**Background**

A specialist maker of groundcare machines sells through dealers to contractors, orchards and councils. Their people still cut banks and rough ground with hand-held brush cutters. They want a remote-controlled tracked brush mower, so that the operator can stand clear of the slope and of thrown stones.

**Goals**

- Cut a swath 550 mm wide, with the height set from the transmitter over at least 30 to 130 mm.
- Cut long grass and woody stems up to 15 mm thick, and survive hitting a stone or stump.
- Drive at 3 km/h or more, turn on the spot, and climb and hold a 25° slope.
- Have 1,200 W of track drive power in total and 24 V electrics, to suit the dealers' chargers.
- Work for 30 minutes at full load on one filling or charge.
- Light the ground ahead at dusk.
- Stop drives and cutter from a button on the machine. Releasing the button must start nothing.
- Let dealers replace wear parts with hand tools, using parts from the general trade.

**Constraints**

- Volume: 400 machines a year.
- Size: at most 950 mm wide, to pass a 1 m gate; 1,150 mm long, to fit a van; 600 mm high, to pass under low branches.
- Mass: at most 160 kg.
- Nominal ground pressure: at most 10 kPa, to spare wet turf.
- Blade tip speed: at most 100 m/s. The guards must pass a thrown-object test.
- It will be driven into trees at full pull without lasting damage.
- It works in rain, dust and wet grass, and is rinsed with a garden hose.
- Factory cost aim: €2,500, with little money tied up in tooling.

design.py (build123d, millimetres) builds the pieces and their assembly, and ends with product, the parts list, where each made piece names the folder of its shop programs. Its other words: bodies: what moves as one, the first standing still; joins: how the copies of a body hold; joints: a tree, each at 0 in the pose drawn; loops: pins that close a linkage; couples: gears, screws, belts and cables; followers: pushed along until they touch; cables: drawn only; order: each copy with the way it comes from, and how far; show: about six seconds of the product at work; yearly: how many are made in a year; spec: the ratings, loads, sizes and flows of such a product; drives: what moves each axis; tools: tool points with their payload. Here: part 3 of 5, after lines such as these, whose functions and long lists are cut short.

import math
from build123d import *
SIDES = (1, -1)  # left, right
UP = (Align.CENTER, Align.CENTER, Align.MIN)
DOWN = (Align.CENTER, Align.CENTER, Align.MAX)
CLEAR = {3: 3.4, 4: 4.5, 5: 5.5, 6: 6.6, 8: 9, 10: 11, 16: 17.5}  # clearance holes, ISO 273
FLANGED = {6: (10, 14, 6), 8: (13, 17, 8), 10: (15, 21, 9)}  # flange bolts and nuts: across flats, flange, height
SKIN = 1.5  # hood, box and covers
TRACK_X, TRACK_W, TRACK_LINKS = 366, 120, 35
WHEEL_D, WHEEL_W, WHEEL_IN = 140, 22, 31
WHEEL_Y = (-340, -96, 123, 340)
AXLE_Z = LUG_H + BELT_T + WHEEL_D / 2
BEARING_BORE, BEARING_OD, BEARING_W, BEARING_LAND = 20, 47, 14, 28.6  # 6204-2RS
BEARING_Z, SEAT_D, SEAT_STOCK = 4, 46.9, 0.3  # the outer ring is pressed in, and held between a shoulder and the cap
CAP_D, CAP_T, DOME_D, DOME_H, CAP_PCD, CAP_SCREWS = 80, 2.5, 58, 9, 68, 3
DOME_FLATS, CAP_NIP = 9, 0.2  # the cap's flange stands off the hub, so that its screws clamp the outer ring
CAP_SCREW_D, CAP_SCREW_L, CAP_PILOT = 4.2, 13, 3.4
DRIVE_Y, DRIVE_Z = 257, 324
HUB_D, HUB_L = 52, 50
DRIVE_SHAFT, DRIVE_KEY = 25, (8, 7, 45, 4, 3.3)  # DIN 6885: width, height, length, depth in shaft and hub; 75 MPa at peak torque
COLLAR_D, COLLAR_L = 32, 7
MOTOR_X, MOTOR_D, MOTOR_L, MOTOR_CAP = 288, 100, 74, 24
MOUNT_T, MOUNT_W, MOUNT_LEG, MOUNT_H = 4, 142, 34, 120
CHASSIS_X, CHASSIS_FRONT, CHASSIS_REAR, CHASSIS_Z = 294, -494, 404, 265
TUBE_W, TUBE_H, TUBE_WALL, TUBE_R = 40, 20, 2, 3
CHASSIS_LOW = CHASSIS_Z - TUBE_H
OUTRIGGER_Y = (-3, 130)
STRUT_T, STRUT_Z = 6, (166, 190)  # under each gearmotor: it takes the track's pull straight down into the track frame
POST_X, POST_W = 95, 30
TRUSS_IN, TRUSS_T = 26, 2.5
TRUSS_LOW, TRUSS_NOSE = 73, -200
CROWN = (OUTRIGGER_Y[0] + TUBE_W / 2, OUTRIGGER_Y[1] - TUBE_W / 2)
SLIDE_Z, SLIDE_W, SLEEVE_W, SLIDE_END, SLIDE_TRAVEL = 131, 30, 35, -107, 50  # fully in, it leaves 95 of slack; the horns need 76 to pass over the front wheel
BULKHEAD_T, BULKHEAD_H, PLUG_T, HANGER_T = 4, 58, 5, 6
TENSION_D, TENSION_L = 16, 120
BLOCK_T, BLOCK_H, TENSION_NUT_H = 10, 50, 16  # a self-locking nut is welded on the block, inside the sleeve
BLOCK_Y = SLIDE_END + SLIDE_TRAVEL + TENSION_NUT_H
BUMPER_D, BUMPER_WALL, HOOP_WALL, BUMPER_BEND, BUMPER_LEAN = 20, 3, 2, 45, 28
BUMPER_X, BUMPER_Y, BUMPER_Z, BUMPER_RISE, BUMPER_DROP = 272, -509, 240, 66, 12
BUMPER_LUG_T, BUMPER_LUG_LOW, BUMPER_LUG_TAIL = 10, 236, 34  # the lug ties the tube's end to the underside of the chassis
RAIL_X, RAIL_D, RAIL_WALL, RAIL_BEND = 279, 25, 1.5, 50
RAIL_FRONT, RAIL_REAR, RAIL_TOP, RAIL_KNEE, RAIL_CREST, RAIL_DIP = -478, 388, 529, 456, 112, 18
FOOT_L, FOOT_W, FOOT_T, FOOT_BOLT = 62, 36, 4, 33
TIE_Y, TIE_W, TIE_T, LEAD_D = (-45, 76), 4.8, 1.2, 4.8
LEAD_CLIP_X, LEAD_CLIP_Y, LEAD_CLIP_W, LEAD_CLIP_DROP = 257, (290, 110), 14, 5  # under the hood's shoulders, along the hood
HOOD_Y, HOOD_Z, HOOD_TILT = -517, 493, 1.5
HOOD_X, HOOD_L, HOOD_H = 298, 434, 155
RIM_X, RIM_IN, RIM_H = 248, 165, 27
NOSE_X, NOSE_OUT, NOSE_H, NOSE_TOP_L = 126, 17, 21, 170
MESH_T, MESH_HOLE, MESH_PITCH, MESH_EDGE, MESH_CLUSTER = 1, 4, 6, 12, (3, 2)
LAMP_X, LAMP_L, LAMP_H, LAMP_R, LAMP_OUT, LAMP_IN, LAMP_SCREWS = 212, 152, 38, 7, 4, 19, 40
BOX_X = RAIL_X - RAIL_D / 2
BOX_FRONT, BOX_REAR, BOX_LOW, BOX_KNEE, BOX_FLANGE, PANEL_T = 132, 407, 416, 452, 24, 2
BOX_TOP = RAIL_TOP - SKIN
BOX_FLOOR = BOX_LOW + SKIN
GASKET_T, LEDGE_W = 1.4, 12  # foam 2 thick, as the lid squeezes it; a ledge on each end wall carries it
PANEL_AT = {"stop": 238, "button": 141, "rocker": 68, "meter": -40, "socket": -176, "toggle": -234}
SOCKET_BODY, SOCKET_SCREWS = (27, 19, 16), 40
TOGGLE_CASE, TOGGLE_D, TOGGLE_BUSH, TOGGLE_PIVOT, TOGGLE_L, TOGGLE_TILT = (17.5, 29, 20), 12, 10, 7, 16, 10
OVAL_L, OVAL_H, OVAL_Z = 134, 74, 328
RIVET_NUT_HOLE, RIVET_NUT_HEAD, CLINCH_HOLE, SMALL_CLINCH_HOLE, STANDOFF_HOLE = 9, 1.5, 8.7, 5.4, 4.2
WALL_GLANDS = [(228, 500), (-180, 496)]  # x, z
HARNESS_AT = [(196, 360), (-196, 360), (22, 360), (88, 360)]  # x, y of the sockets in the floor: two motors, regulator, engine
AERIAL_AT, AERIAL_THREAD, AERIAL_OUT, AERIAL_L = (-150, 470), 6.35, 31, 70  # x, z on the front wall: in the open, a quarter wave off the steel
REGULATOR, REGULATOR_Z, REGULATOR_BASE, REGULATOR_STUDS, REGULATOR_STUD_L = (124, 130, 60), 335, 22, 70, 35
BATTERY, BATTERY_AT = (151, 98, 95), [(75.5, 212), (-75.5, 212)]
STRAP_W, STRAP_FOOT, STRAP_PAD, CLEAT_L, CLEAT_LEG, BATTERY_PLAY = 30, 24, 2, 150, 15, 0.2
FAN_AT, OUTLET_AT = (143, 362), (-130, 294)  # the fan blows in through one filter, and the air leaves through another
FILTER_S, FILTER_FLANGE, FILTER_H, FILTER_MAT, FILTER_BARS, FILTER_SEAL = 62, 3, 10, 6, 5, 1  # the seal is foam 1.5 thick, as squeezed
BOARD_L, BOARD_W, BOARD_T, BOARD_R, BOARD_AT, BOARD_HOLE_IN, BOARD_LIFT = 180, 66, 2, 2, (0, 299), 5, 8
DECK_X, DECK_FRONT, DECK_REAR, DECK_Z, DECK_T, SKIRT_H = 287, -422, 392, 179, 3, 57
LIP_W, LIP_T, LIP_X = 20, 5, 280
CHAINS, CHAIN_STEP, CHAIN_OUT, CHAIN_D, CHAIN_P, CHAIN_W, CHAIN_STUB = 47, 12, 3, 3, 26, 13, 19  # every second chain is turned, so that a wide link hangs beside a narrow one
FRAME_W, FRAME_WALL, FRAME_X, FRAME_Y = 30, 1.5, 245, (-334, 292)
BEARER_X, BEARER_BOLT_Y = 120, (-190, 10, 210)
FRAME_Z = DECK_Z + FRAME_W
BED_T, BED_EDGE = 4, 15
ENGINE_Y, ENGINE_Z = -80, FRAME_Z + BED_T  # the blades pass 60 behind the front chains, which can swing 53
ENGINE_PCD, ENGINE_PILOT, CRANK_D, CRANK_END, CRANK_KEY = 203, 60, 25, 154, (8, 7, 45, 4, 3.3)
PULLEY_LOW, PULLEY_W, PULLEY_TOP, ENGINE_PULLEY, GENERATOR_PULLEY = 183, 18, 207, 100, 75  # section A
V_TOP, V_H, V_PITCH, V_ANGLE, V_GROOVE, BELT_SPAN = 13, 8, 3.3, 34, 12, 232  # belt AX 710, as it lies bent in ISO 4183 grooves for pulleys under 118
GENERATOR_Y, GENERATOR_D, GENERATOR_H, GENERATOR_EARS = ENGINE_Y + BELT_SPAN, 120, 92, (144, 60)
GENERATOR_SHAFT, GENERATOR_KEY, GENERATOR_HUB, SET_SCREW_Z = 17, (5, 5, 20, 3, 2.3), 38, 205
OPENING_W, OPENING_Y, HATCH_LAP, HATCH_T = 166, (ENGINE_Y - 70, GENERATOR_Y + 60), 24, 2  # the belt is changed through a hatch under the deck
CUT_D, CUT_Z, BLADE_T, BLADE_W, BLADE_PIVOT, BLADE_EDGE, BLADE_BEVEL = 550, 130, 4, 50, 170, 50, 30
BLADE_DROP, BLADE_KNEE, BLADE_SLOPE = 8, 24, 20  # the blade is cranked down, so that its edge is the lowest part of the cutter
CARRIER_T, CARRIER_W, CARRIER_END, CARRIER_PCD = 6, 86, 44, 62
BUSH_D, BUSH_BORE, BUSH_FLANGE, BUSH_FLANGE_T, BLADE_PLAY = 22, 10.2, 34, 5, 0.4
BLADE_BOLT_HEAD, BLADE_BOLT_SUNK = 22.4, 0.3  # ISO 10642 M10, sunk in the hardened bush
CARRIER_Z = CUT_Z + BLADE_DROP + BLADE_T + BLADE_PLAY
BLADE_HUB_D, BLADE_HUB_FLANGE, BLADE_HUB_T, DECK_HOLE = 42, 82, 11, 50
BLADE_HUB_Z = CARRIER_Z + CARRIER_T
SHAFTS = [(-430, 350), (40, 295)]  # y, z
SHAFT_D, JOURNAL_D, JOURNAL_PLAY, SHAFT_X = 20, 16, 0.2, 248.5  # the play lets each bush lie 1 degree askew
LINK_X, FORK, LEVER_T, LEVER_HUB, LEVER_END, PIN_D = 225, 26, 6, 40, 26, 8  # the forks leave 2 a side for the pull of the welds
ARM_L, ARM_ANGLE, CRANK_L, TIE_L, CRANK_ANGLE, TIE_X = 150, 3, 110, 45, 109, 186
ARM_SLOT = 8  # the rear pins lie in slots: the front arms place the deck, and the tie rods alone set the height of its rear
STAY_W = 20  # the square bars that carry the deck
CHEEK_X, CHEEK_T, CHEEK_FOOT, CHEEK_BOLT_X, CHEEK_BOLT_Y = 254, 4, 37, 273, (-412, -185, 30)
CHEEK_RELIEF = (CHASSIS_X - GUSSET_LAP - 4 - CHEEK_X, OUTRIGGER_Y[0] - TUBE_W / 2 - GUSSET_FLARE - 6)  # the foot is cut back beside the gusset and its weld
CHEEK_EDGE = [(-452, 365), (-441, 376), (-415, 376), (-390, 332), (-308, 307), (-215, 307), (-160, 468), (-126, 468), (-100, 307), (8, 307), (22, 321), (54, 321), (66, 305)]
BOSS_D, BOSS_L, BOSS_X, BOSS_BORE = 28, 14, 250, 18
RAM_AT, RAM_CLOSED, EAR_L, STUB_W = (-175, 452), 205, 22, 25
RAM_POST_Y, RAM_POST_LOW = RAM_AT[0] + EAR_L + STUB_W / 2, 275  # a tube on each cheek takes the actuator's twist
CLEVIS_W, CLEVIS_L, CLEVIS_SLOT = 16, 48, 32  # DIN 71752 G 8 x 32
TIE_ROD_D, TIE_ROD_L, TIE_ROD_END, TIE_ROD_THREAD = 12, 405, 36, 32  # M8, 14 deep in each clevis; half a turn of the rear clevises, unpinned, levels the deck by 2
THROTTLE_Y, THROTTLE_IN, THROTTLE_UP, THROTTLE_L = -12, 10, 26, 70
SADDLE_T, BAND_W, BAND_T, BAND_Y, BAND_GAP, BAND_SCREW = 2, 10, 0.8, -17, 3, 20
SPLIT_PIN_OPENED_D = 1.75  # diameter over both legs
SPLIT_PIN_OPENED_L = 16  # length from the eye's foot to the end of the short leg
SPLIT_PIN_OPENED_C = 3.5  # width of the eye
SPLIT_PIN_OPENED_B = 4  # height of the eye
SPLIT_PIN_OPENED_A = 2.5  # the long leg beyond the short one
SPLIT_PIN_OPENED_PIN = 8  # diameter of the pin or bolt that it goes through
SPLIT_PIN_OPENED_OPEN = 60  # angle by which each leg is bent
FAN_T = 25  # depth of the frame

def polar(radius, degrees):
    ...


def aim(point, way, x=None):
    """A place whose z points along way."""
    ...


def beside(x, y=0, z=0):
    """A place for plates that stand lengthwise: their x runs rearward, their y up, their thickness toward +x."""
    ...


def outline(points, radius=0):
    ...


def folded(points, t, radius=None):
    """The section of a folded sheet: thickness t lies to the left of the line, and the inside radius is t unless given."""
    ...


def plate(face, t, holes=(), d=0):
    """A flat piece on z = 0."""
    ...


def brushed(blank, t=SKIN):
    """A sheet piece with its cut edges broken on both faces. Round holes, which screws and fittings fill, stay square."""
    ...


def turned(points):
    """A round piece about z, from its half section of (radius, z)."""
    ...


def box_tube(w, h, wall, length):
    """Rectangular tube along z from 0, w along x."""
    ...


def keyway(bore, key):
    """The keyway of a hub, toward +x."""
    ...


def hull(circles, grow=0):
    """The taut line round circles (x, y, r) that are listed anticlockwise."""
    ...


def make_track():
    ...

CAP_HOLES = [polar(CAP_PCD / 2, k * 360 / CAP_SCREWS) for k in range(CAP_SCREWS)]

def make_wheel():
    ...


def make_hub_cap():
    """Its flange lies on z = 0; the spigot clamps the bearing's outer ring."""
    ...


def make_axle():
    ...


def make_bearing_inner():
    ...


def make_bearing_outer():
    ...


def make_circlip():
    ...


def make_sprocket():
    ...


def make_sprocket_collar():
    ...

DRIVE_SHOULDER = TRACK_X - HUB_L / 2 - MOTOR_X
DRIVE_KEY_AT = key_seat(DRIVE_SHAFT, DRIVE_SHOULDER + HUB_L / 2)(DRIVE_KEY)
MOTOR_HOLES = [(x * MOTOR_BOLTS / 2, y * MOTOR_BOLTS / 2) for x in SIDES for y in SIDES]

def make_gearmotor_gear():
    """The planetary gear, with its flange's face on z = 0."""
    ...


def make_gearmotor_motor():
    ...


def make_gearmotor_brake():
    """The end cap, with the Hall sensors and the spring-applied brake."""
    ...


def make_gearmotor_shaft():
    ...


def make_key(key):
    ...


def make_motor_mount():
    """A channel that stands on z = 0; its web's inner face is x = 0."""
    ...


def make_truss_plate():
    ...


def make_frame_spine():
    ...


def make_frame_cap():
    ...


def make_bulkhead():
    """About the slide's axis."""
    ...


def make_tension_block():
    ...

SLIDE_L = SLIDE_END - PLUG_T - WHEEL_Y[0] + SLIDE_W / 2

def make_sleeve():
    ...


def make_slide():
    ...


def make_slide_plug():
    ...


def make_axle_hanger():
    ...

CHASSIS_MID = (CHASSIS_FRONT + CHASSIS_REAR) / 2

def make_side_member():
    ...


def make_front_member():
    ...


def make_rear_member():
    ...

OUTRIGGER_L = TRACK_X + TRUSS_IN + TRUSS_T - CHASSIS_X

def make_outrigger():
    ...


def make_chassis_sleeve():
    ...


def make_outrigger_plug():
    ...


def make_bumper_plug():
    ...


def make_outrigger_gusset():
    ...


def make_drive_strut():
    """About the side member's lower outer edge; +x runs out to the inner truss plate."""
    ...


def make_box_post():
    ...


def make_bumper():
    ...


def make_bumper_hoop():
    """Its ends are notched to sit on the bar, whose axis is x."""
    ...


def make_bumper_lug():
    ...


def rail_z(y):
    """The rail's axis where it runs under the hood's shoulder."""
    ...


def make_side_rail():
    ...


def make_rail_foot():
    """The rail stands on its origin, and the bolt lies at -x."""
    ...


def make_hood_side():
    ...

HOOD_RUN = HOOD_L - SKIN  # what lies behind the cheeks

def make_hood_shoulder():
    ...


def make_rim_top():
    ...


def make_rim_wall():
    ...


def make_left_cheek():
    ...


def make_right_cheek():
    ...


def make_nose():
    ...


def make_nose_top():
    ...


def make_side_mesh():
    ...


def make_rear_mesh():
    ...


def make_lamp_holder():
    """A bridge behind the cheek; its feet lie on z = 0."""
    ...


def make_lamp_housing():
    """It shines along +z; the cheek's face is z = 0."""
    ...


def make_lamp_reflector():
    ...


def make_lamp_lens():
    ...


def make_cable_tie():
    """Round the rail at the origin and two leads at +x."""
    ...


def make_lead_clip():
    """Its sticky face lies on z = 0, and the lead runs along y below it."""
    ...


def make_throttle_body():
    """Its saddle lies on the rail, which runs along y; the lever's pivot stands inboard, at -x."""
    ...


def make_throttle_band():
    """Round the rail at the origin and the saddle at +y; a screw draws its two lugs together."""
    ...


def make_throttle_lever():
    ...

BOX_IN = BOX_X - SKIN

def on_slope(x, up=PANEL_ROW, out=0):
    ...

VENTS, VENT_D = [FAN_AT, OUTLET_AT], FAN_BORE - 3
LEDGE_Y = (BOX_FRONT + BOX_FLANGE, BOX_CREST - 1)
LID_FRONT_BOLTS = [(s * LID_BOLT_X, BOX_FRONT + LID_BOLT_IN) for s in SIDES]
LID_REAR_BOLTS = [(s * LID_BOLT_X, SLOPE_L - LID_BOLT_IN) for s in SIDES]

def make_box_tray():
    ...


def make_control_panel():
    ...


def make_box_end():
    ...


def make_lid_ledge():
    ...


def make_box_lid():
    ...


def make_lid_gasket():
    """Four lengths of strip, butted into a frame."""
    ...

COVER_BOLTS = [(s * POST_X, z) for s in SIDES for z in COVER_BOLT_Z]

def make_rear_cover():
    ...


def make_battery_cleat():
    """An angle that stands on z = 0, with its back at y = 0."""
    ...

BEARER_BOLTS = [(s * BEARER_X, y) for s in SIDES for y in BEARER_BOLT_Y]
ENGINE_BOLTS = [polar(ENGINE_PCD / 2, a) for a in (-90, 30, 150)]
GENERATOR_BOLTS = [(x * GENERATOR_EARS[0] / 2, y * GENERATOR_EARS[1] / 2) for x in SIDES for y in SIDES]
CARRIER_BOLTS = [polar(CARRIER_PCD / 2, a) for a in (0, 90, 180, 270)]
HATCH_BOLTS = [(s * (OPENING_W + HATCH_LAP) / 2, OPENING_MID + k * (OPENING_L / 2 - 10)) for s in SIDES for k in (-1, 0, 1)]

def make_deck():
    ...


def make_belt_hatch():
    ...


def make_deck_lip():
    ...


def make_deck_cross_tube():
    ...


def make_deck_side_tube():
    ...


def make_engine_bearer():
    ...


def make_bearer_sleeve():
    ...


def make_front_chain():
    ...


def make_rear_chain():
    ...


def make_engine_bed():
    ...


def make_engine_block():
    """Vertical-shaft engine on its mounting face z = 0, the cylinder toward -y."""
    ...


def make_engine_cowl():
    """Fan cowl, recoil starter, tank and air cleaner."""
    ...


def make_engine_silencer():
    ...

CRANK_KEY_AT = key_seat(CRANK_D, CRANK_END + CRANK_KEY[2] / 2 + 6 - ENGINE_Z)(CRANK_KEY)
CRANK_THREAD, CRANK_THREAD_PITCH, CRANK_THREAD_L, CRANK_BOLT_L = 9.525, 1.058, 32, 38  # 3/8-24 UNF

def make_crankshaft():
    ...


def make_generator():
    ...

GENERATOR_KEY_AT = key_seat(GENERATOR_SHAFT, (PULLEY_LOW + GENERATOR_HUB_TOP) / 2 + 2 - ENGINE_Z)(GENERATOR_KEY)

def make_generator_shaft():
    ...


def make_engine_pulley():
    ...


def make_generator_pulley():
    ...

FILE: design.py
def make_v_belt():
    """About the crankshaft, its middle on z = 0."""
    loop = [(0, 0, ENGINE_PULLEY / 2), (0, BELT_SPAN, GENERATOR_PULLEY / 2)]
    line = hull(loop)
    low = V_TOP / 2 - V_H * math.tan(math.radians(V_ANGLE / 2))
    way = line.tangent_at(0)
    with BuildPart() as belt:
        with BuildSketch(Plane(origin=line.position_at(0), x_dir=(way.Y, -way.X, 0), z_dir=way)):
            add(outline([(V_PITCH, -V_TOP / 2), (V_PITCH, V_TOP / 2), (V_PITCH - V_H, low), (V_PITCH - V_H, -low)]))
        sweep(path=line)
    return belt.part


BLADE_HUB_L = PULLEY_LOW - BLADE_HUB_Z
BLADE_HUB_SECTION = [(CRANK_D / 2 + 0.5, 0), (BLADE_HUB_FLANGE / 2, 0), (BLADE_HUB_FLANGE / 2, BLADE_HUB_T), (BLADE_HUB_D / 2, BLADE_HUB_T), (BLADE_HUB_D / 2, BLADE_HUB_L),
                     (CRANK_D / 2 + 0.5, BLADE_HUB_L), (CRANK_D / 2, BLADE_HUB_L - 0.5), (CRANK_D / 2, 0.5)]


def make_blade_hub():
    with BuildPart() as hub:
        add(turned(BLADE_HUB_SECTION))
        extrude(keyway(CRANK_D, CRANK_KEY), amount=BLADE_HUB_L, mode=Mode.SUBTRACT)
        with Locations(*CARRIER_BOLTS):
            Hole(4)  # M8
    return hub.part


def blade_carrier_blank():
    with BuildPart() as carrier:
        with BuildSketch():
            for s in SIDES:
                add(Face(hull([(0, 0, CARRIER_W / 2), (s * BLADE_PIVOT, 0, CARRIER_END / 2)])))
            Circle(5, mode=Mode.SUBTRACT)
            with Locations(*CARRIER_BOLTS):
                Circle(CLEAR[8] / 2, mode=Mode.SUBTRACT)
            with GridLocations(2 * BLADE_PIVOT, 0, 2, 1):
                Circle(5.15, mode=Mode.SUBTRACT)
        extrude(amount=CARRIER_T)
    return carrier.part


def make_blade_carrier():
    return brushed(blade_carrier_blank(), CARRIER_T)


BLADE_L = round(math.sqrt((CUT_D / 2) ** 2 - (BLADE_W / 2) ** 2) - BLADE_PIVOT)  # its corners run on the cutting circle


def blade_blank():
    foot = BLADE_KNEE + BLADE_DROP / math.tan(math.radians(BLADE_SLOPE))
    with BuildPart() as blank:
        with BuildSketch(Plane.XZ):
            add(folded([(-BLADE_W, BLADE_DROP), (BLADE_KNEE, BLADE_DROP), (foot, 0), (BLADE_L, 0)], BLADE_T, 2 * BLADE_T))
        extrude(amount=BLADE_W, both=True)
        with BuildSketch():
            Circle(BLADE_W / 2)
            Rectangle(BLADE_L, BLADE_W, align=(Align.MIN, Align.CENTER))
            Circle(BUSH_D / 2 + 0.2, mode=Mode.SUBTRACT)
        extrude(amount=BLADE_DROP + BLADE_T + 1, mode=Mode.INTERSECT)
    return blank.part


def make_blade():
    """It pivots about z and cuts at z = 0. It is bevelled on both long edges, so that it can be changed over when blunt."""
    run = BLADE_T / math.tan(math.radians(BLADE_BEVEL))
    with BuildPart() as blade:
        add(blade_blank())
        with BuildSketch(Plane.YZ.offset(BLADE_L - BLADE_EDGE)):
            for s in SIDES:
                add(outline([(s * BLADE_W / 2, 0), (s * BLADE_W / 2, BLADE_T), (s * (BLADE_W / 2 - run), BLADE_T)]))
        extrude(amount=BLADE_EDGE, mode=Mode.SUBTRACT)
    return blade.part


BLADE_BUSH_L = BUSH_FLANGE_T + BLADE_T + BLADE_PLAY
BUSH_SINK = BLADE_BOLT_HEAD + 2 * BLADE_BOLT_SUNK


def make_blade_bush():
    return turned([(BUSH_SINK / 2, 0), (BUSH_FLANGE / 2, 0), (BUSH_FLANGE / 2, BUSH_FLANGE_T), (BUSH_D / 2, BUSH_FLANGE_T), (BUSH_D / 2, BLADE_BUSH_L - 0.3), (BUSH_D / 2 - 0.3, BLADE_BUSH_L),
                   (BUSH_BORE / 2, BLADE_BUSH_L), (BUSH_BORE / 2, (BUSH_SINK - BUSH_BORE) / 2)])


# ---------------------------------------------------------------- lift

ARM, CRANK, TIE = polar(ARM_L, ARM_ANGLE), polar(CRANK_L, CRANK_ANGLE), polar(TIE_L, CRANK_ANGLE)
STAY_H = [z + ARM[1] - FRAME_Z for _, z in SHAFTS]  # to the pin
STAY_OVER, STAY_BORE = 12, 10


CHEEK_HOLES = [(CHEEK_BOLT_X - CHEEK_X, y) for y in CHEEK_BOLT_Y]


def lift_cheek_blank():
    """Stands on z = 0 with its foot toward +x."""
    edge = [(y, z - CHASSIS_Z) for y, z in CHEEK_EDGE]
    with BuildPart() as cheek:
        with BuildSketch(Plane.XZ):
            add(folded([(0, 250), (0, 0), (CHEEK_FOOT, 0)], CHEEK_T))
        extrude(amount=500, both=True)
        with BuildSketch(Plane.YZ):
            add(outline([(edge[0][0], 0), *edge, (edge[-1][0], 0)]))
            with Locations(*[(y, z - CHASSIS_Z) for y, z in SHAFTS]):
                Circle(BOSS_D / 2 + 0.15, mode=Mode.SUBTRACT)
        extrude(amount=CHEEK_FOOT, mode=Mode.INTERSECT)
        with Locations(CHEEK_RELIEF):
            Box(CHEEK_FOOT, 200, CHEEK_T, align=Align.MIN, mode=Mode.SUBTRACT)
    return cheek.part


def make_left_lift_cheek():
    with BuildPart() as cheek:
        add(brushed(lift_cheek_blank(), CHEEK_T))
        with Locations(*CHEEK_HOLES):
            Hole(CLEAR[8] / 2)
    return cheek.part


def make_right_lift_cheek():
    with BuildPart() as cheek:
        add(make_left_lift_cheek())
        mirror(about=Plane.YZ, mode=Mode.REPLACE)
    return cheek.part


def make_shaft_boss():
    r, bore = BOSS_D / 2, BOSS_BORE / 2
    return turned([(bore + 0.5, 0), (r, 0), (r, BOSS_L - 0.5), (r - 0.5, BOSS_L), (bore, BOSS_L), (bore, 0.5)])


def plain_bush(bore, outside, length, flange):
    """The flange stands on z = 0."""
    return turned([(bore / 2, 1), (flange / 2, 1), (flange / 2, 0), (outside / 2, 0), (outside / 2, 1.8 - length), (outside / 2 - 0.4, 1 - length), (bore / 2, 1 - length)])


def make_shaft_bush():
    return plain_bush(JOURNAL_D, BOSS_BORE, 12, 24)


def make_stay_bush():
    return plain_bush(PIN_D, STAY_BORE, 10, 15)


def make_lift_shaft():
    r, end = (JOURNAL_D - JOURNAL_PLAY) / 2, BOSS_X + BOSS_L
    half = [(SHAFT_D / 2, SHAFT_X), (r, SHAFT_X), (r, end - 1), (r - 1, end), (0, end)]
    return turned(half + [(r, -z) for r, z in reversed(half)])


def lever(*ends, slot=0):
    """A plate that is welded on a cross-shaft, with a pin hole, or a slot along the arm, at each end."""
    with BuildPart() as piece:
        with BuildSketch():
            for end in ends:
                x, y, _ = Vector(end) + Vector(end).normalized() * slot / 4
                add(Face(hull([(0, 0, LEVER_HUB / 2), (x, y, LEVER_END / 2)])))
            Circle(SHAFT_D / 2 + 0.1, mode=Mode.SUBTRACT)
            with Locations(*ends):
                if slot:
                    SlotCenterToCenter(slot, PIN_D + 0.25, rotation=ARM_ANGLE, mode=Mode.SUBTRACT)
                else:
                    Circle(PIN_D / 2 + 0.125, mode=Mode.SUBTRACT)
        extrude(amount=LEVER_T)
    return piece.part


def make_bell_crank():
    return lever(ARM, CRANK)


def make_lift_arm():
    return lever(ARM, slot=ARM_SLOT)


def make_tie_crank():
    return lever(TIE)


def stay(height):
    with BuildPart() as bar:
        Box(STAY_W, STAY_W, height + STAY_OVER, align=UP)
        with Locations(aim((0, 0, height), (1, 0, 0))):
            Hole(STAY_BORE / 2)
    return bar.part


def make_front_stay():
    return stay(STAY_H[0])


def make_rear_stay():
    return stay(STAY_H[1])


STUB_L = CHEEK_X - LINK_X + FORK / 2 + LEVER_T + 4


def make_actuator_stub():
    return box_tube(STUB_W, STUB_W, TUBE_WALL, STUB_L)


RAM_POST_L = RAM_AT[1] - STUB_W / 2 - RAM_POST_LOW


def make_actuator_post():
    return box_tube(STUB_W, STUB_W, TUBE_WALL, RAM_POST_L)


def make_actuator_ear():
    with BuildPart() as ear:
        with BuildSketch():
            Circle(STAY_W / 2)
            Rectangle(EAR_L, STAY_W, align=(Align.MIN, Align.CENTER))
            Circle(PIN_D / 2 + 0.125, mode=Mode.SUBTRACT)
        extrude(amount=LEVER_T)
    return ear.part


RAM_LUG, RAM_TUBE, RAM_MOTOR, RAM_GEAR, RAM_PLUG = 20, 33, 38, (14, 44), 10


def make_actuator_housing():
    """The rear pin lies along y at the origin, the rod points to +z, the motor lies at -x."""
    low, high = RAM_GEAR
    top = RAM_CLOSED - 18
    with BuildPart() as housing:
        with BuildSketch(Plane.XY.offset(low)):
            with Locations((-RAM_MOTOR / 2, 0)):
                SlotCenterToCenter(RAM_MOTOR, RAM_MOTOR + 6)
        extrude(amount=high - low)
        chamfer(housing.edges().group_by(Axis.Z)[0] + housing.edges().group_by(Axis.Z)[-1], 2)
        Box(RAM_LUG, RAM_LUG, low, align=UP)
        Cylinder(RAM_LUG / 2, RAM_LUG, rotation=(90, 0, 0))
        Cylinder(PIN_D / 2 + 0.1, RAM_LUG, rotation=(90, 0, 0), mode=Mode.SUBTRACT)
        with Locations((-RAM_MOTOR, 0, high)):
            Cylinder(RAM_MOTOR / 2 - 2, 58, align=UP)
        with Locations((-RAM_MOTOR, 0, low)):
            Box(12, 16, RAM_PLUG, align=DOWN)  # the lead's plug, latched in its socket
        add(turned([(0, high), (RAM_TUBE / 2, high), (RAM_TUBE / 2, top - 14), (RAM_TUBE / 2 + 1.5, top - 14), (RAM_TUBE / 2 + 1.5, top), (0, top)]))
        with Locations((0, 0, high - 2)):
            Cylinder(RAM_LUG / 2 + 0.15, RAM_CLOSED, align=UP, mode=Mode.SUBTRACT)
    return housing.part


def make_actuator_rod():
    """Its pin lies along y at the origin."""
    r = RAM_LUG / 2
    with BuildPart() as rod:
        add(turned([(0, r), (r - 2, r), (r, r - 2), (r, RAM_GEAR[1] - RAM_CLOSED), (0, RAM_GEAR[1] - RAM_CLOSED)]))
        Cylinder(PIN_D / 2 + 0.1, 2 * RAM_LUG, rotation=(90, 0, 0), mode=Mode.SUBTRACT)
    return rod.part


def make_tie_rod():
    end, r = TIE_ROD_L / 2, TIE_ROD_D / 2
    half = [(r, end - TIE_ROD_END - 2), (4, end - TIE_ROD_END), (4, end - 1), (3, end), (0, end)]
    return turned(half + [(radius, -z) for radius, z in reversed(half)])


def make_clevis():
    """Its pin lies along x at the origin, its shank along +z."""
    with BuildPart() as clevis:
        with Locations((0, 0, -10)):
            Box(CLEVIS_W, CLEVIS_W, CLEVIS_L - 2, align=UP)
        chamfer(clevis.edges().filter_by(Axis.X).group_by(Axis.Z)[0], 3)
        with Locations((0, 0, CLEVIS_L)):
            Cylinder(7, 12, align=DOWN)
        with Locations((0, 0, CLEVIS_SLOT)):
            Box(PIN_D, CLEVIS_W, CLEVIS_L, align=DOWN, mode=Mode.SUBTRACT)
            Cylinder(4, CLEVIS_L, align=UP, mode=Mode.SUBTRACT)  # M8
        Cylinder(PIN_D / 2 + 0.05, CLEVIS_W, rotation=(0, 90, 0), mode=Mode.SUBTRACT)
    return clevis.part


# ---------------------------------------------------------------- fasteners

WASHER_T = 1.6
PIN_L = (45, 22)
PIN_HOLE_IN = 3.5


def make_clevis_pin(length):
    r = PIN_D / 2 - 0.03
    with BuildPart() as pin:
        add(turned([(0, 3), (6, 3), (7, 2), (7, 0), (r, 0), (r, 1.5 - length), (r - 0.8, -length), (0, -length)]))
        with Locations((0, 0, PIN_HOLE_IN - length)):
            Cylinder(1, 2 * PIN_D, rotation=(90, 0, 0), mode=Mode.SUBTRACT)
    return pin.part


def flanged_hexagon(d):
    af, flange, high = FLANGED[d]
    with BuildPart() as head:
        with BuildSketch():
            RegularPolygon(af / 2, 6, major_radius=False)
        extrude(amount=high)
        add(turned([(0, 0), (flange / 2, 0), (flange / 2, 1.2), (af / 2 - 0.5, 2.4), (0, 2.4)]))
    return head.part


def make_flange_bolt(d, length, size=None):
    with BuildPart() as bolt:
        add(flanged_hexagon(size or d))
        add(turned([(0, 0), (d / 2, 0), (d / 2, 0.6 - length), (d / 2 - 0.6, -length), (0, -length)]))
    return bolt.part


def make_flange_nut(d):
    with BuildPart() as nut:
        add(flanged_hexagon(d))
        Hole(d / 2)
    return nut.part


def make_hexagon_nut(d, af, high):
    with BuildPart() as nut:
        with BuildSketch():
            RegularPolygon(af / 2, 6, major_radius=False)
            Circle(d / 2, mode=Mode.SUBTRACT)
        extrude(amount=high)
    return nut.part


def make_lock_nut():
    with BuildPart() as nut:
        add(make_hexagon_nut(10, 16, 8))
        add(turned([(5, 8), (7.8, 8), (6.4, 10), (5, 10)]))
    return nut.part


def make_countersunk_screw(d, head, length):
    """The head's flat face lies on z = 0."""
    with BuildPart() as screw:
        add(turned([(0, 0), (head / 2, 0), (d / 2, (d - head) / 2), (d / 2, 1 - length), (d / 2 - 1, -length), (0, -length)]))
        with BuildSketch():
            RegularPolygon(0.3 * d, 6, major_radius=False)
        extrude(amount=-0.44 * d, mode=Mode.SUBTRACT)
    return screw.part


def make_washer():
    return plate(Circle(8), WASHER_T, [(0, 0)], 8.4)


def make_weld_stud(d, length):
    return turned([(0, 0), (d / 2 + 0.75, 0), (d / 2 + 0.75, 1), (d / 2, 1), (d / 2, length - 0.6), (d / 2 - 0.6, length), (0, length)])


def make_tension_screw():
    with BuildPart() as screw:
        with BuildSketch():
            RegularPolygon(12, 6, major_radius=False)
        extrude(amount=10)
        add(turned([(0, 0), (TENSION_D / 2, 0), (TENSION_D / 2, 0.6 - TENSION_L), (TENSION_D / 2 - 0.6, -TENSION_L), (0, -TENSION_L)]))
    return screw.part


def make_socket_screw(d, length):
    with BuildPart() as screw:
        add(turned([(0, d), (0.75 * d, d), (0.8125 * d, d - 0.5), (0.8125 * d, 0), (d / 2, 0), (d / 2, 0.6 - length), (d / 2 - 0.6, -length), (0, -length)]))
        with BuildSketch(Plane.XY.offset(d)):
            RegularPolygon(0.375 * d, 6, major_radius=False)
        extrude(amount=-d / 2, mode=Mode.SUBTRACT)
    return screw.part


def make_set_screw(d, length):
    with BuildPart() as screw:
        add(turned([(0, 0), (d / 2, 0), (d / 2, 0.7 - length), (d / 2 - 0.7, -length), (0, -length)]))
        with BuildSketch():
            RegularPolygon(d / 4, 6, major_radius=False)
        extrude(amount=-d / 2, mode=Mode.SUBTRACT)
    return screw.part


PAN_HEAD = {3: (5.6, 2.4), 4: (8, 3.1), 4.2: (8, 3.5), 5: (9.5, 3.7)}


def make_pan_screw(d, length, point=0.5):
    head, high = PAN_HEAD[d]
    with BuildPart() as screw:
        add(turned([(0, high), (0.3 * head, high), (head / 2, 0.45 * high), (head / 2, 0), (d / 2, 0), (d / 2, point - length), (d / 2 - point / 2, -length), (0, -length)]))
        with Locations((0, 0, high)):
            Box(0.5 * head, 0.12 * head, high, mode=Mode.SUBTRACT)
            Box(0.12 * head, 0.5 * head, high, mode=Mode.SUBTRACT)
    return screw.part


def make_rivet_nut():
    r = RIVET_NUT_HOLE / 2
    return turned([(3.6, RIVET_NUT_HEAD), (6.5, RIVET_NUT_HEAD), (6.5, 0), (r, 0), (r, -13.6), (r - 0.4, -14), (3, -14), (3, -7.5), (3.6, -7.5)])


def make_small_clinch_nut():
    return turned([(2, -0.9), (SMALL_CLINCH_HOLE / 2, -0.9), (SMALL_CLINCH_HOLE / 2, 0), (3.95, 0), (3.95, 2), (2, 2)])


def make_clinch_nut():
    return turned([(3, -0.9), (CLINCH_HOLE / 2, -0.9), (CLINCH_HOLE / 2, 0), (5.5, 0), (5.5, 4), (3, 4)])


def make_standoff():
    return plate(Circle(STANDOFF_HOLE / 2), BOARD_LIFT, [(0, 0)], 3)

def make_split_pin_opened_pin():
    gap = 0.01 * SPLIT_PIN_OPENED_D  # half the play between the legs
    r = (SPLIT_PIN_OPENED_C - SPLIT_PIN_OPENED_D) / 2 + gap  # inside of the eye
    h = SPLIT_PIN_OPENED_B - SPLIT_PIN_OPENED_C / 2  # its centre
    r_foot = (h * h + gap * gap - r * r) / (2 * (r - gap))
    x, z = (r_foot + gap) * r / (r_foot + r), r_foot * h / (r_foot + r)
    with BuildPart() as pin:
        for side, length in ((1, SPLIT_PIN_OPENED_L + SPLIT_PIN_OPENED_A), (-1, SPLIT_PIN_OPENED_L)):
            with BuildSketch() as section:  # half-round wire, the flat inside
                Circle(SPLIT_PIN_OPENED_D / 2)
                with Locations((side * (gap - SPLIT_PIN_OPENED_D), 0)):
                    Rectangle(2 * SPLIT_PIN_OPENED_D, 2 * SPLIT_PIN_OPENED_D, mode=Mode.SUBTRACT)
            bend, turn = SPLIT_PIN_OPENED_D, math.radians(SPLIT_PIN_OPENED_OPEN)
            x_bent, z_bent = side * (gap + bend - bend * math.cos(turn)), -SPLIT_PIN_OPENED_PIN - bend * math.sin(turn)
            tail = length - SPLIT_PIN_OPENED_PIN - bend * turn
            with BuildLine(Plane.XZ) as leg:
                Line((side * gap, 0), (side * gap, -SPLIT_PIN_OPENED_PIN))
                TangentArc((side * gap, -SPLIT_PIN_OPENED_PIN), (x_bent, z_bent), tangent=(0, -1))
                Line((x_bent, z_bent), (x_bent + side * tail * math.sin(turn), z_bent - tail * math.cos(turn)))
            sweep(section.sketch, path=leg.line)
        with BuildLine(Plane.XZ) as eye_line:
            foot = TangentArc((-gap, 0), (-x, z), tangent=(0, 1))
            eye = TangentArc((-x, z), (x, z), tangent=foot % 1)
            TangentArc((x, z), (gap, 0), tangent=eye % 1)
        sweep(section.sketch, path=eye_line.line)
    return pin.part


# ---------------------------------------------------------------- places

X_WAY, Y_WAY, Z_WAY = (1, 0, 0), (0, 1, 0), (0, 0, 1)
HOOD = Pos(0, HOOD_Y, HOOD_Z) * Rot(-HOOD_TILT, 0, 0)
BUMPER = Pos(0, BUMPER_Y, BUMPER_Z) * Rot(90 + BUMPER_LEAN, 0, 0)
FLIP = Rot(180, 0, 0)


def plate_x(middle, t, y=0, z=0):
    """A lengthwise plate of thickness t about x = middle."""
    return beside(middle - t / 2, y, z)


def spot(place):
    return [round(v, 3) for v in place.position]


def way(place, local=Z_WAY):
    return [round(v, 6) for v in (place * Pos(*local)).position - place.position]


# Each wheel: track, station, and the way that its cap faces
WHEELS = [(s, y, o) for s in SIDES for y in WHEEL_Y for o in SIDES]
WHEEL_AT = [aim((s * TRACK_X + o * WHEEL_IN, y, AXLE_Z), (o, 0, 0), Y_WAY) * Rot(0, 0, 30 * (1 + WHEEL_Y.index(y))) for s, y, o in WHEELS]
CAP_SCREW_AT = [at * Pos(x, y, WHEEL_W + CAP_NIP + CAP_T) for at in WHEEL_AT for x, y in CAP_HOLES]
MOTOR_AT = [aim((s * MOTOR_X, DRIVE_Y, DRIVE_Z), (s, 0, 0), (0, s, 0)) for s in SIDES]
HALF_TURN = [Rot(0, 0, 0), Rot(0, 0, 180)]
LAMP_AT = [HOOD * aim((s * LAMP_X, 0, -HOOD_H / 2), (0, -1, 0), X_WAY) for s in SIDES]
FEET = [(s, y) for s in SIDES for y in (RAIL_FRONT, RAIL_REAR)]
CHEEK_BOLTS = [(s * CHEEK_BOLT_X, y) for s in SIDES for y in CHEEK_BOLT_Y]
FOOT_BOLTS = [(s * (RAIL_X - FOOT_BOLT), y) for s, y in FEET]
RAMP = math.atan2(RAIL_TOP - rail_z(RAIL_DIP), RAIL_CREST - RAIL_DIP)
TIE_AT = [aim((s * RAIL_X, y, z), run, (-s, 0, 0)) for s in SIDES for y, z, run in (
    (TIE_Y[0], rail_z(TIE_Y[0]), way(HOOD, (0, -s, 0))),
    (TIE_Y[1], rail_z(RAIL_DIP) + (TIE_Y[1] - RAIL_DIP) * math.tan(RAMP), (0, -s * math.cos(RAMP), -s * math.sin(RAMP))))]
THROTTLE = Pos(RAIL_X, THROTTLE_Y, rail_z(THROTTLE_Y)) * Rot(-HOOD_TILT, 0, 0)
THROTTLE_PIVOT = THROTTLE * Pos(-THROTTLE_IN, 0, THROTTLE_UP)
GLAND_AT = [aim((x, BOX_FRONT, z), (0, -1, 0)) for x, z in WALL_GLANDS]
HARNESS = [Pos(x, y, BOX_LOW) * FLIP for x, y in HARNESS_AT]
FILTERS = [Pos(x, y, BOX_LOW - FILTER_SEAL) * FLIP for x, y in VENTS]
FILTER_SCREW_Z = BOX_LOW - FILTER_SEAL - FILTER_FLANGE
AERIAL = aim((AERIAL_AT[0], BOX_FRONT, AERIAL_AT[1]), (0, -1, 0), X_WAY)
REGULATOR_ON = aim((-POST_X, CHASSIS_REAR - TUBE_H, REGULATOR_Z), (0, -1, 0), X_WAY)
REGULATOR_STUD_AT = [REGULATOR_ON * Pos(0, s * REGULATOR_STUDS / 2) for s in SIDES]
LID_BOLT_AT = [Pos(x, y, BOX_TOP) for x, y in LID_FRONT_BOLTS] + [on_slope(x, up) for x, up in LID_REAR_BOLTS]
COVER_BOLT_AT = [aim((x, CHASSIS_REAR, z), Y_WAY) for x, z in COVER_BOLTS]
SOCKET_SCREW_AT = [on_slope(PANEL_AT["socket"] + s * SOCKET_SCREWS / 2) for s in SIDES]
STOP, BUTTON, ROCKER, TOGGLE = (on_slope(PANEL_AT[name]) for name in ("stop", "button", "rocker", "toggle"))
TOGGLE_BALL = TOGGLE * Pos(0, 0, TOGGLE_PIVOT)
FAN = Pos(*FAN_AT, BOX_FLOOR + FAN_T) * Rot(0, 0, 90) * FLIP  # the air leaves on the side of the struts, which faces into the box
LEAD_CLIP_AT = [HOOD * Pos(s * LEAD_CLIP_X, y, -SKIN) for s in SIDES for y in LEAD_CLIP_Y]
ENGINE, GENERATOR = Pos(0, ENGINE_Y, ENGINE_Z), Pos(0, GENERATOR_Y, ENGINE_Z)
LIP_Y = (DECK_FRONT + LIP_W / 2, DECK_REAR - LIP_W / 2)
CHAIN_AT = [[Pos((k - (CHAINS - 1) / 2) * CHAIN_STEP, y, DECK_Z - DECK_T - LIP_T) * Rot(0, 0, 90 * (1 - k % 2)) for k in range(CHAINS)]
            for y in (LIP_Y[0] - CHAIN_OUT, LIP_Y[1] + CHAIN_OUT)]
BLADE_AT = [Pos(0, ENGINE_Y, CUT_Z) * turn * Pos(BLADE_PIVOT, 0) for turn in HALF_TURN]
BLADE_BUSH_AT = [at * Pos(0, 0, BLADE_DROP - BUSH_FLANGE_T) for at in BLADE_AT]

FORK_X = [s * LINK_X + o * (FORK + LEVER_T) / 2 for s in SIDES for o in SIDES]
ARM_END = [(y + ARM[0], z + ARM[1]) for y, z in SHAFTS]
TIE_END = [(y + TIE[0], z + TIE[1]) for y, z in SHAFTS]
CRANK_END_AT = (SHAFTS[0][0] + CRANK[0], SHAFTS[0][1] + CRANK[1])
RAM_L = math.dist(RAM_AT, CRANK_END_AT)
RAM_WAY = (0, (CRANK_END_AT[0] - RAM_AT[0]) / RAM_L, (CRANK_END_AT[1] - RAM_AT[1]) / RAM_L)
RAMS = [aim((s * LINK_X, *RAM_AT), RAM_WAY, (0, RAM_WAY[2], -RAM_WAY[1])) for s in SIDES]
TIE_SPAN = math.dist(*TIE_END)
TIE_WAY = Vector(0, TIE_END[1][0] - TIE_END[0][0], TIE_END[1][1] - TIE_END[0][1]) / TIE_SPAN
CLEVIS_AT = [aim((s * TIE_X, *end), TIE_WAY * o, X_WAY) for s in SIDES for end, o in zip(TIE_END, SIDES)]
LONG_PINS = [aim((s * (LINK_X + o * (FORK / 2 + LEVER_T)), *end), (s * o, 0, 0), Y_WAY) for s in SIDES for end, o in zip((*ARM_END, CRANK_END_AT, RAM_AT), (1, -1, 1, -1))]
SHORT_PINS = [aim((s * (TIE_X - CLEVIS_W / 2), *end), (-s, 0, 0), Y_WAY) for s in SIDES for end in TIE_END]
SPLIT_PINS = [at * Plane(origin=(0, PIN_D / 2, PIN_HOLE_IN - length), x_dir=X_WAY, z_dir=Y_WAY).location for pins, length in zip((LONG_PINS, SHORT_PINS), PIN_L) for at in pins]

if __name__ == "__main__":
    def at(places, piece):
        return [place * piece for place in places]

    assembly = Compound(children=[
        *at([aim((s * (CHASSIS_X - TUBE_W / 2), CHASSIS_MID, CHASSIS_Z - TUBE_H / 2), Y_WAY, (s, 0, 0)) for s in SIDES], make_side_member()),  # Side member
        aim((0, CHASSIS_FRONT + TUBE_W / 2, CHASSIS_Z - TUBE_H / 2), X_WAY, (0, -1, 0)) * make_front_member(),  # Front member-1
        aim((0, CHASSIS_REAR - TUBE_W / 2, CHASSIS_Z - TUBE_H / 2), X_WAY, Y_WAY) * make_rear_member(),  # Rear member-1
        *at([aim((s * CHASSIS_X, y, CHASSIS_Z - TUBE_H / 2), (s, 0, 0), Y_WAY) for s in SIDES for y in OUTRIGGER_Y], make_outrigger()),  # Outrigger
        *at([aim((s * (CHASSIS_X + OUTRIGGER_L), y, CHASSIS_Z - TUBE_H / 2), (s, 0, 0), Y_WAY) for s in SIDES for y in OUTRIGGER_Y], make_outrigger_plug()),  # Outrigger plug
        *at([Pos(x, y, CHASSIS_LOW) for x, y in CHEEK_BOLTS + FOOT_BOLTS], make_chassis_sleeve()),  # Chassis sleeve
        *at([Pos(s * CHASSIS_X, sum(OUTRIGGER_Y) / 2, CHASSIS_Z) * turn for s, turn in zip(SIDES, HALF_TURN)], make_outrigger_gusset()),  # Outrigger gusset
        *at([Pos(s * CHASSIS_X, DRIVE_Y, CHASSIS_LOW) * turn * aim((0, STRUT_T / 2, 0), (0, -1, 0), X_WAY) for s, turn in zip(SIDES, HALF_TURN)], make_drive_strut()),  # Drive strut
        *at([Pos(s * MOTOR_X, DRIVE_Y, CHASSIS_Z) * turn for s, turn in zip(SIDES, HALF_TURN)], make_motor_mount()),  # Motor mount
        *at([Pos(s * POST_X, CHASSIS_REAR - TUBE_H / 2, CHASSIS_Z) for s in SIDES], make_box_post()),  # Box post
        *at([plate_x(s * BUMPER_X, BUMPER_LUG_T, CHASSIS_FRONT, BUMPER_Z) for s in SIDES], make_bumper_lug()),  # Bumper lug
        BUMPER * make_bumper(),  # Bumper-1
        *at([BUMPER * aim((s * BUMPER_X, -BUMPER_DROP, 0), (0, -1, 0)) for s in SIDES], make_bumper_plug()),  # Bumper plug
        BUMPER * Pos(0, BUMPER_RISE) * make_bumper_hoop(),  # Bumper hoop-1
        *at([plate_x(s * TRACK_X + o * (TRUSS_IN + TRUSS_T / 2), TRUSS_T) for s in SIDES for o in SIDES], make_truss_plate()),  # Truss plate
        *at([beside(s * TRACK_X) for s in SIDES], make_frame_spine()),  # Frame spine
        *at([Pos(s * TRACK_X, sum(CROWN) / 2, CHASSIS_Z - TRUSS_T) for s in SIDES], make_frame_cap()),  # Frame cap
        *at([aim((s * TRACK_X, TRUSS_NOSE + BULKHEAD_T, SLIDE_Z), (0, -1, 0), X_WAY) for s in SIDES], make_bulkhead()),  # Bulkhead
        *at([aim((s * TRACK_X, TRUSS_NOSE, SLIDE_Z), Y_WAY, X_WAY) for s in SIDES], make_sleeve()),  # Sleeve
        *at([aim((s * TRACK_X, BLOCK_Y, SLIDE_Z), Y_WAY, X_WAY) for s in SIDES], make_tension_block()),  # Tension block
        *at([beside(s * TRACK_X, y, AXLE_Z) for s in SIDES for y in WHEEL_Y], make_axle()),  # Axle
        *at([aim((s * TRACK_X, SLIDE_END - PLUG_T - SLIDE_L, SLIDE_Z), Y_WAY, X_WAY) for s in SIDES], make_slide()),  # Slide
        *at([aim((s * TRACK_X, SLIDE_END - PLUG_T, SLIDE_Z), Y_WAY, X_WAY) for s in SIDES], make_slide_plug()),  # Slide plug
        *at([plate_x(s * TRACK_X + o * (SLIDE_W / 2 - TUBE_R - HANGER_T / 2), HANGER_T, WHEEL_Y[0], AXLE_Z) for s in SIDES for o in SIDES], make_axle_hanger()),  # Axle hanger
        *at([aim((s * TRACK_X, SLIDE_END + TENSION_L, SLIDE_Z), Y_WAY, Z_WAY) for s in SIDES], make_tension_screw()),  # Tension screw
        *at([aim((s * TRACK_X, BLOCK_Y, SLIDE_Z), (0, -1, 0), Z_WAY) for s in SIDES], make_hexagon_nut(TENSION_D, 24, TENSION_NUT_H)),  # Tension nut
        *at(WHEEL_AT, make_wheel()),  # Wheel
        *at([w * Pos(0, 0, BEARING_Z) for w in WHEEL_AT], make_bearing_inner()),  # Bearing inner ring
        *at([w * Pos(0, 0, BEARING_Z) for w in WHEEL_AT], make_bearing_outer()),  # Bearing outer ring
        *at([w * Pos(0, 0, BEARING_Z + BEARING_W) for w in WHEEL_AT], make_circlip()),  # Circlip
        *at([w * Pos(0, 0, WHEEL_W + CAP_NIP) for w in WHEEL_AT], make_hub_cap()),  # Hub cap
        *at(CAP_SCREW_AT, make_pan_screw(CAP_SCREW_D, CAP_SCREW_L, 3.4)),  # Cap screw
        *at(MOTOR_AT, make_gearmotor_gear()),  # Gearmotor gear
        *at(MOTOR_AT, make_gearmotor_motor()),  # Gearmotor motor
        *at(MOTOR_AT, make_gearmotor_brake()),  # Gearmotor brake
        *at(MOTOR_AT, make_gearmotor_shaft()),  # Gearmotor shaft
        *at([m * Pos(x, y, MOUNT_T) for m in MOTOR_AT for x, y in MOTOR_HOLES], washer := make_washer()),  # Motor washer
        *at([m * Pos(x, y, MOUNT_T + WASHER_T) for m in MOTOR_AT for x, y in MOTOR_HOLES], make_socket_screw(8, 16)),  # Motor bolt
        *at([m * DRIVE_KEY_AT.location for m in MOTOR_AT], make_key(DRIVE_KEY)),  # Sprocket key
        *at([m * Pos(0, 0, TRACK_X - MOTOR_X) for m in MOTOR_AT], make_sprocket()),  # Sprocket
        *at([m * Pos(0, 0, DRIVE_SHOULDER + HUB_L) for m in MOTOR_AT], make_sprocket_collar()),  # Sprocket collar
        *at([m * Pos(0, 0, DRIVE_SHOULDER + HUB_L + COLLAR_L) for m in MOTOR_AT], make_socket_screw(8, 25)),  # Sprocket screw
        *at([beside(s * TRACK_X) for s in SIDES], make_track()),  # Track

        Pos(CHEEK_X, 0, CHASSIS_Z) * make_left_lift_cheek(),  # Left lift cheek-1
        Pos(-CHEEK_X, 0, CHASSIS_Z) * make_right_lift_cheek(),  # Right lift cheek-1
        *at([aim((s * BOSS_X, *p), (s, 0, 0)) for s in SIDES for p in SHAFTS], make_shaft_boss()),  # Shaft boss
        *at([aim((s * BOSS_X, *p), (-s, 0, 0)) for s in SIDES for p in SHAFTS], make_shaft_bush()),  # Shaft bush
        *at([aim((s * CHEEK_X, RAM_POST_Y, RAM_AT[1]), (-s, 0, 0), Y_WAY) for s in SIDES], make_actuator_stub()),  # Actuator stub
        *at([Pos(s * (CHEEK_X - STUB_W / 2), RAM_POST_Y, RAM_POST_LOW) for s in SIDES], make_actuator_post()),  # Actuator post
        *at([plate_x(x, LEVER_T, *RAM_AT) for x in FORK_X], make_actuator_ear()),  # Actuator ear
        *at([beside(0, *p) for p in SHAFTS], make_lift_shaft()),  # Lift shaft
        *at([plate_x(x, LEVER_T, *SHAFTS[0]) for x in FORK_X], make_bell_crank()),  # Bell crank
        *at([plate_x(x, LEVER_T, *SHAFTS[1]) for x in FORK_X], make_lift_arm()),  # Lift arm
        *at([plate_x(s * TIE_X, LEVER_T, *p) for s in SIDES for p in SHAFTS], make_tie_crank()),  # Tie crank
        *at([c * Pos(0, 0, TIE_SPAN / 2) for c in CLEVIS_AT[::2]], make_tie_rod()),  # Tie rod
        *at(CLEVIS_AT, make_clevis()),  # Clevis
        *at([c * Pos(0, 0, CLEVIS_L) for c in CLEVIS_AT], make_hexagon_nut(8, 13, 4)),  # Clevis nut
        *at(RAMS, make_actuator_housing()),  # Actuator housing
        *at([r * Pos(0, 0, RAM_L) for r in RAMS], make_actuator_rod()),  # Actuator rod
        *at(LONG_PINS, make_clevis_pin(PIN_L[0])),  # Lift pin
        *at([p * Pos(0, 0, -FORK - 2 * LEVER_T) * FLIP for p in LONG_PINS], washer),  # Lift washer
        *at(SHORT_PINS, make_clevis_pin(PIN_L[1])),  # Clevis pin
        *at(SPLIT_PINS, make_split_pin_opened_pin()),  # Split pin
        *at([Pos(x, y, CHASSIS_Z + FOOT_T) for x, y in CHEEK_BOLTS] + [Pos(x, y, CHASSIS_LOW) * FLIP for x, y in FOOT_BOLTS], make_flange_bolt(8, 35)),  # Chassis bolt
        *at([Pos(x, y, CHASSIS_LOW) * FLIP for x, y in CHEEK_BOLTS], m8_nut := make_flange_nut(8)),  # Chassis nut

        Pos(0, 0, DECK_Z) * make_deck(),  # Deck-1
        Pos(0, 0, DECK_Z - DECK_T - HATCH_T) * make_belt_hatch(),  # Belt hatch-1
        *at([Pos(x, y, DECK_Z) for x, y in HATCH_BOLTS], make_hexagon_nut(6, 11, 5)),  # Hatch nut
        *at([Pos(x, y, DECK_Z - DECK_T - HATCH_T) * FLIP for x, y in HATCH_BOLTS], m6_bolt := make_flange_bolt(6, 12)),  # Hatch bolt
        *at([beside(0, y, DECK_Z - DECK_T - LIP_T / 2) for y in LIP_Y], make_deck_lip()),  # Deck lip
        *at(CHAIN_AT[0], make_front_chain()),  # Front chain
        *at(CHAIN_AT[1], make_rear_chain()),  # Rear chain
        *at([beside(-FRAME_X, y, DECK_Z + FRAME_W / 2) for y in FRAME_Y], make_deck_cross_tube()),  # Deck cross tube
        *at([aim((s * (FRAME_X - FRAME_W / 2), FRAME_Y[0] + FRAME_W / 2, DECK_Z + FRAME_W / 2), Y_WAY, X_WAY) for s in SIDES], make_deck_side_tube()),  # Deck side tube
        *at([aim((s * BEARER_X, FRAME_Y[0] + FRAME_W / 2, DECK_Z + FRAME_W / 2), Y_WAY, X_WAY) for s in SIDES], make_engine_bearer()),  # Engine bearer
        *at([Pos(x, y, DECK_Z) for x, y in BEARER_BOLTS], make_bearer_sleeve()),  # Bearer sleeve
        *at([Pos(s * LINK_X, ARM_END[0][0], FRAME_Z) for s in SIDES], make_front_stay()),  # Front stay
        *at([Pos(s * LINK_X, ARM_END[1][0], FRAME_Z) for s in SIDES], make_rear_stay()),  # Rear stay
        *at([aim((s * LINK_X + o * STAY_W / 2, *p), (o, 0, 0)) for s in SIDES for p in ARM_END for o in SIDES], make_stay_bush()),  # Stay bush
        Pos(0, 0, FRAME_Z) * make_engine_bed(),  # Engine bed-1
        *at([Pos(x, y, DECK_Z - DECK_T) * FLIP for x, y in BEARER_BOLTS], make_flange_bolt(8, 50)),  # Bed bolt
        *at([Pos(x, y, ENGINE_Z) for x, y in BEARER_BOLTS], m8_nut),  # Bed nut
        ENGINE * make_engine_block(),  # Engine block-1
        ENGINE * make_engine_cowl(),  # Engine cowl-1
        ENGINE * make_engine_silencer(),  # Engine silencer-1
        ENGINE * make_crankshaft(),  # Crankshaft-1
        *at([ENGINE * Pos(x, y, -BED_T) * FLIP for x, y in ENGINE_BOLTS], make_flange_bolt(8, 20)),  # Engine bolt
        ENGINE * CRANK_KEY_AT.location * make_key(CRANK_KEY),  # Crank key-1
        Pos(0, ENGINE_Y, PULLEY_LOW) * make_engine_pulley(),  # Engine pulley-1
        GENERATOR * make_generator(),  # Generator-1
        GENERATOR * make_generator_shaft(),  # Generator shaft-1
        GENERATOR * GENERATOR_KEY_AT.location * make_key(GENERATOR_KEY),  # Generator key-1
        Pos(0, GENERATOR_Y, PULLEY_LOW) * make_generator_pulley(),  # Generator pulley-1
        aim((GENERATOR_SHAFT / 2 + GENERATOR_KEY[1] - GENERATOR_KEY[3] + 8, GENERATOR_Y, SET_SCREW_Z), X_WAY) * make_set_screw(5, 8),  # Pulley screw-1
        *at([GENERATOR * Pos(x, y, -BED_T) * FLIP for x, y in GENERATOR_BOLTS], make_flange_bolt(8, 25)),  # Generator bolt
        *at([GENERATOR * Pos(x, y, 8) for x, y in GENERATOR_BOLTS], m8_nut),  # Generator nut
        Pos(0, ENGINE_Y, PULLEY_LOW + PULLEY_W / 2) * make_v_belt(),  # V-belt-1
        Pos(0, ENGINE_Y, BLADE_HUB_Z) * make_blade_hub(),  # Blade hub-1
        Pos(0, ENGINE_Y, CARRIER_Z) * make_blade_carrier(),  # Blade carrier-1
        *at([Pos(x, ENGINE_Y + y, CARRIER_Z) * FLIP for x, y in CARRIER_BOLTS], make_flange_bolt(8, 16)),  # Carrier bolt
        Pos(0, ENGINE_Y, CARRIER_Z) * FLIP * make_flange_bolt(CRANK_THREAD, CRANK_BOLT_L, 10),  # Centre bolt-1
        *at(BLADE_AT, make_blade()),  # Blade
        *at(BLADE_BUSH_AT, make_blade_bush()),  # Blade bush
        *at([b * Pos(0, 0, BLADE_BOLT_SUNK) * FLIP for b in BLADE_BUSH_AT], make_countersunk_screw(10, BLADE_BOLT_HEAD, 30)),  # Blade bolt
        *at([b * Pos(0, 0, BLADE_HUB_Z - CUT_Z) for b in BLADE_AT], make_lock_nut()),  # Blade nut

        *at([beside(s * RAIL_X) for s in SIDES], make_side_rail()),  # Side rail
        *at([Pos(s * RAIL_X, y, CHASSIS_Z) * HALF_TURN[s < 0] for s, y in FEET], make_rail_foot()),  # Rail foot
        *at([Pos(x, y, CHASSIS_Z + FOOT_T) for x, y in FOOT_BOLTS], make_hexagon_nut(8, 14, 6.5)),  # Weld nut
        *at([HOOD * plate_x(s * (HOOD_X - SKIN / 2), SKIN, HOOD_L / 2, -HOOD_H / 2) for s in SIDES], make_hood_side()),  # Hood side
        *at([HOOD * plate_x(s * (HOOD_X - SKIN - MESH_T / 2), MESH_T, HOOD_L / 2, -HOOD_H / 2) for s in SIDES], make_side_mesh()),  # Side mesh
        *at([HOOD * Pos(0, SKIN + HOOD_RUN / 2) * turn for turn in HALF_TURN], make_hood_shoulder()),  # Hood shoulder
        *at([HOOD * Pos(s * (RIM_X + RIM_IN) / 2, SKIN + HOOD_RUN / 2, RIM_H - SKIN) for s in SIDES], make_rim_top()),  # Rim top
        *at([HOOD * plate_x(s * (RIM_IN + SKIN / 2), SKIN, SKIN + HOOD_RUN / 2, (RIM_H - SKIN) / 2) for s in SIDES], make_rim_wall()),  # Rim wall
        HOOD * make_left_cheek(),  # Left cheek-1
        HOOD * make_right_cheek(),  # Right cheek-1
        HOOD * aim((0, -NOSE_OUT, (NOSE_H - HOOD_H) / 2), (0, -1, 0), X_WAY) * make_nose(),  # Nose-1
        HOOD * Pos(0, 0, NOSE_H) * make_nose_top(),  # Nose top-1
        *at([lamp * Pos(0, 0, -SKIN) * FLIP for lamp in LAMP_AT], make_lamp_holder()),  # Lamp holder
        *at(LAMP_AT, make_lamp_housing()),  # Lamp housing
        *at(LAMP_AT, make_lamp_reflector()),  # Lamp reflector
        *at(LAMP_AT, make_lamp_lens()),  # Lamp lens
        *at([lamp * Pos(s * LAMP_SCREWS / 2, 0, -LAMP_IN - SKIN) * FLIP for lamp in LAMP_AT for s in SIDES], make_pan_screw(5, 8)),  # Lamp screw
        *at(TIE_AT, make_cable_tie()),  # Cable tie
        *at(LEAD_CLIP_AT, make_lead_clip()),  # Lead clip
        THROTTLE * make_throttle_body(),  # Throttle body-1
        THROTTLE_PIVOT * make_throttle_lever(),  # Throttle lever-1
        THROTTLE * aim((0, BAND_Y, 0), (0, -1, 0), X_WAY) * make_throttle_band(),  # Throttle band-1
        THROTTLE * aim((BAND_GAP / 2 + BAND_T, BAND_Y, -BAND_SCREW), X_WAY) * make_pan_screw(4, 10),  # Band screw-1
        THROTTLE * aim((-BAND_GAP / 2 - BAND_T, BAND_Y, -BAND_SCREW), (-1, 0, 0)) * make_hexagon_nut(4, 7, 3.2),  # Band nut-1

        Location() * make_box_tray(),  # Box tray-1
        Location() * make_control_panel(),  # Control panel-1
        *at([plate_x(s * (BOX_X - SKIN / 2), SKIN) for s in SIDES], make_box_end()),  # Box end
        *at([Pos(0, BATTERY_AT[0][1], BOX_FLOOR) * turn * Pos(0, BATTERY[1] / 2 + BATTERY_PLAY) for turn in HALF_TURN], make_battery_cleat()),  # Battery cleat
        *at([Pos(s * (BOX_IN - LEDGE_W / 2), sum(LEDGE_Y) / 2, BOX_TOP - SKIN) for s in SIDES], make_lid_ledge()),  # Lid ledge
        Location() * make_box_lid(),  # Box lid-1
        Location() * make_lid_gasket(),  # Lid gasket-1
        *at([b * Pos(0, 0, -t) * FLIP for b, t in zip(LID_BOLT_AT, (SKIN, SKIN, PANEL_T, PANEL_T))], make_clinch_nut()),  # Clinch nut
        *at([b * Pos(0, 0, GASKET_T + SKIN) for b in LID_BOLT_AT], m6_bolt),  # Lid bolt
        aim((0, CHASSIS_REAR + RIVET_NUT_HEAD + SKIN, 0), (0, -1, 0), X_WAY) * make_rear_cover(),  # Rear cover-1
        aim((0, CHASSIS_REAR + RIVET_NUT_HEAD, OVAL_Z), (0, -1, 0), X_WAY) * make_rear_mesh(),  # Rear mesh-1
        *at(COVER_BOLT_AT, make_rivet_nut()),  # Rivet nut
        *at([b * Pos(0, 0, RIVET_NUT_HEAD + SKIN) for b in COVER_BOLT_AT], make_flange_bolt(6, 20)),  # Cover bolt
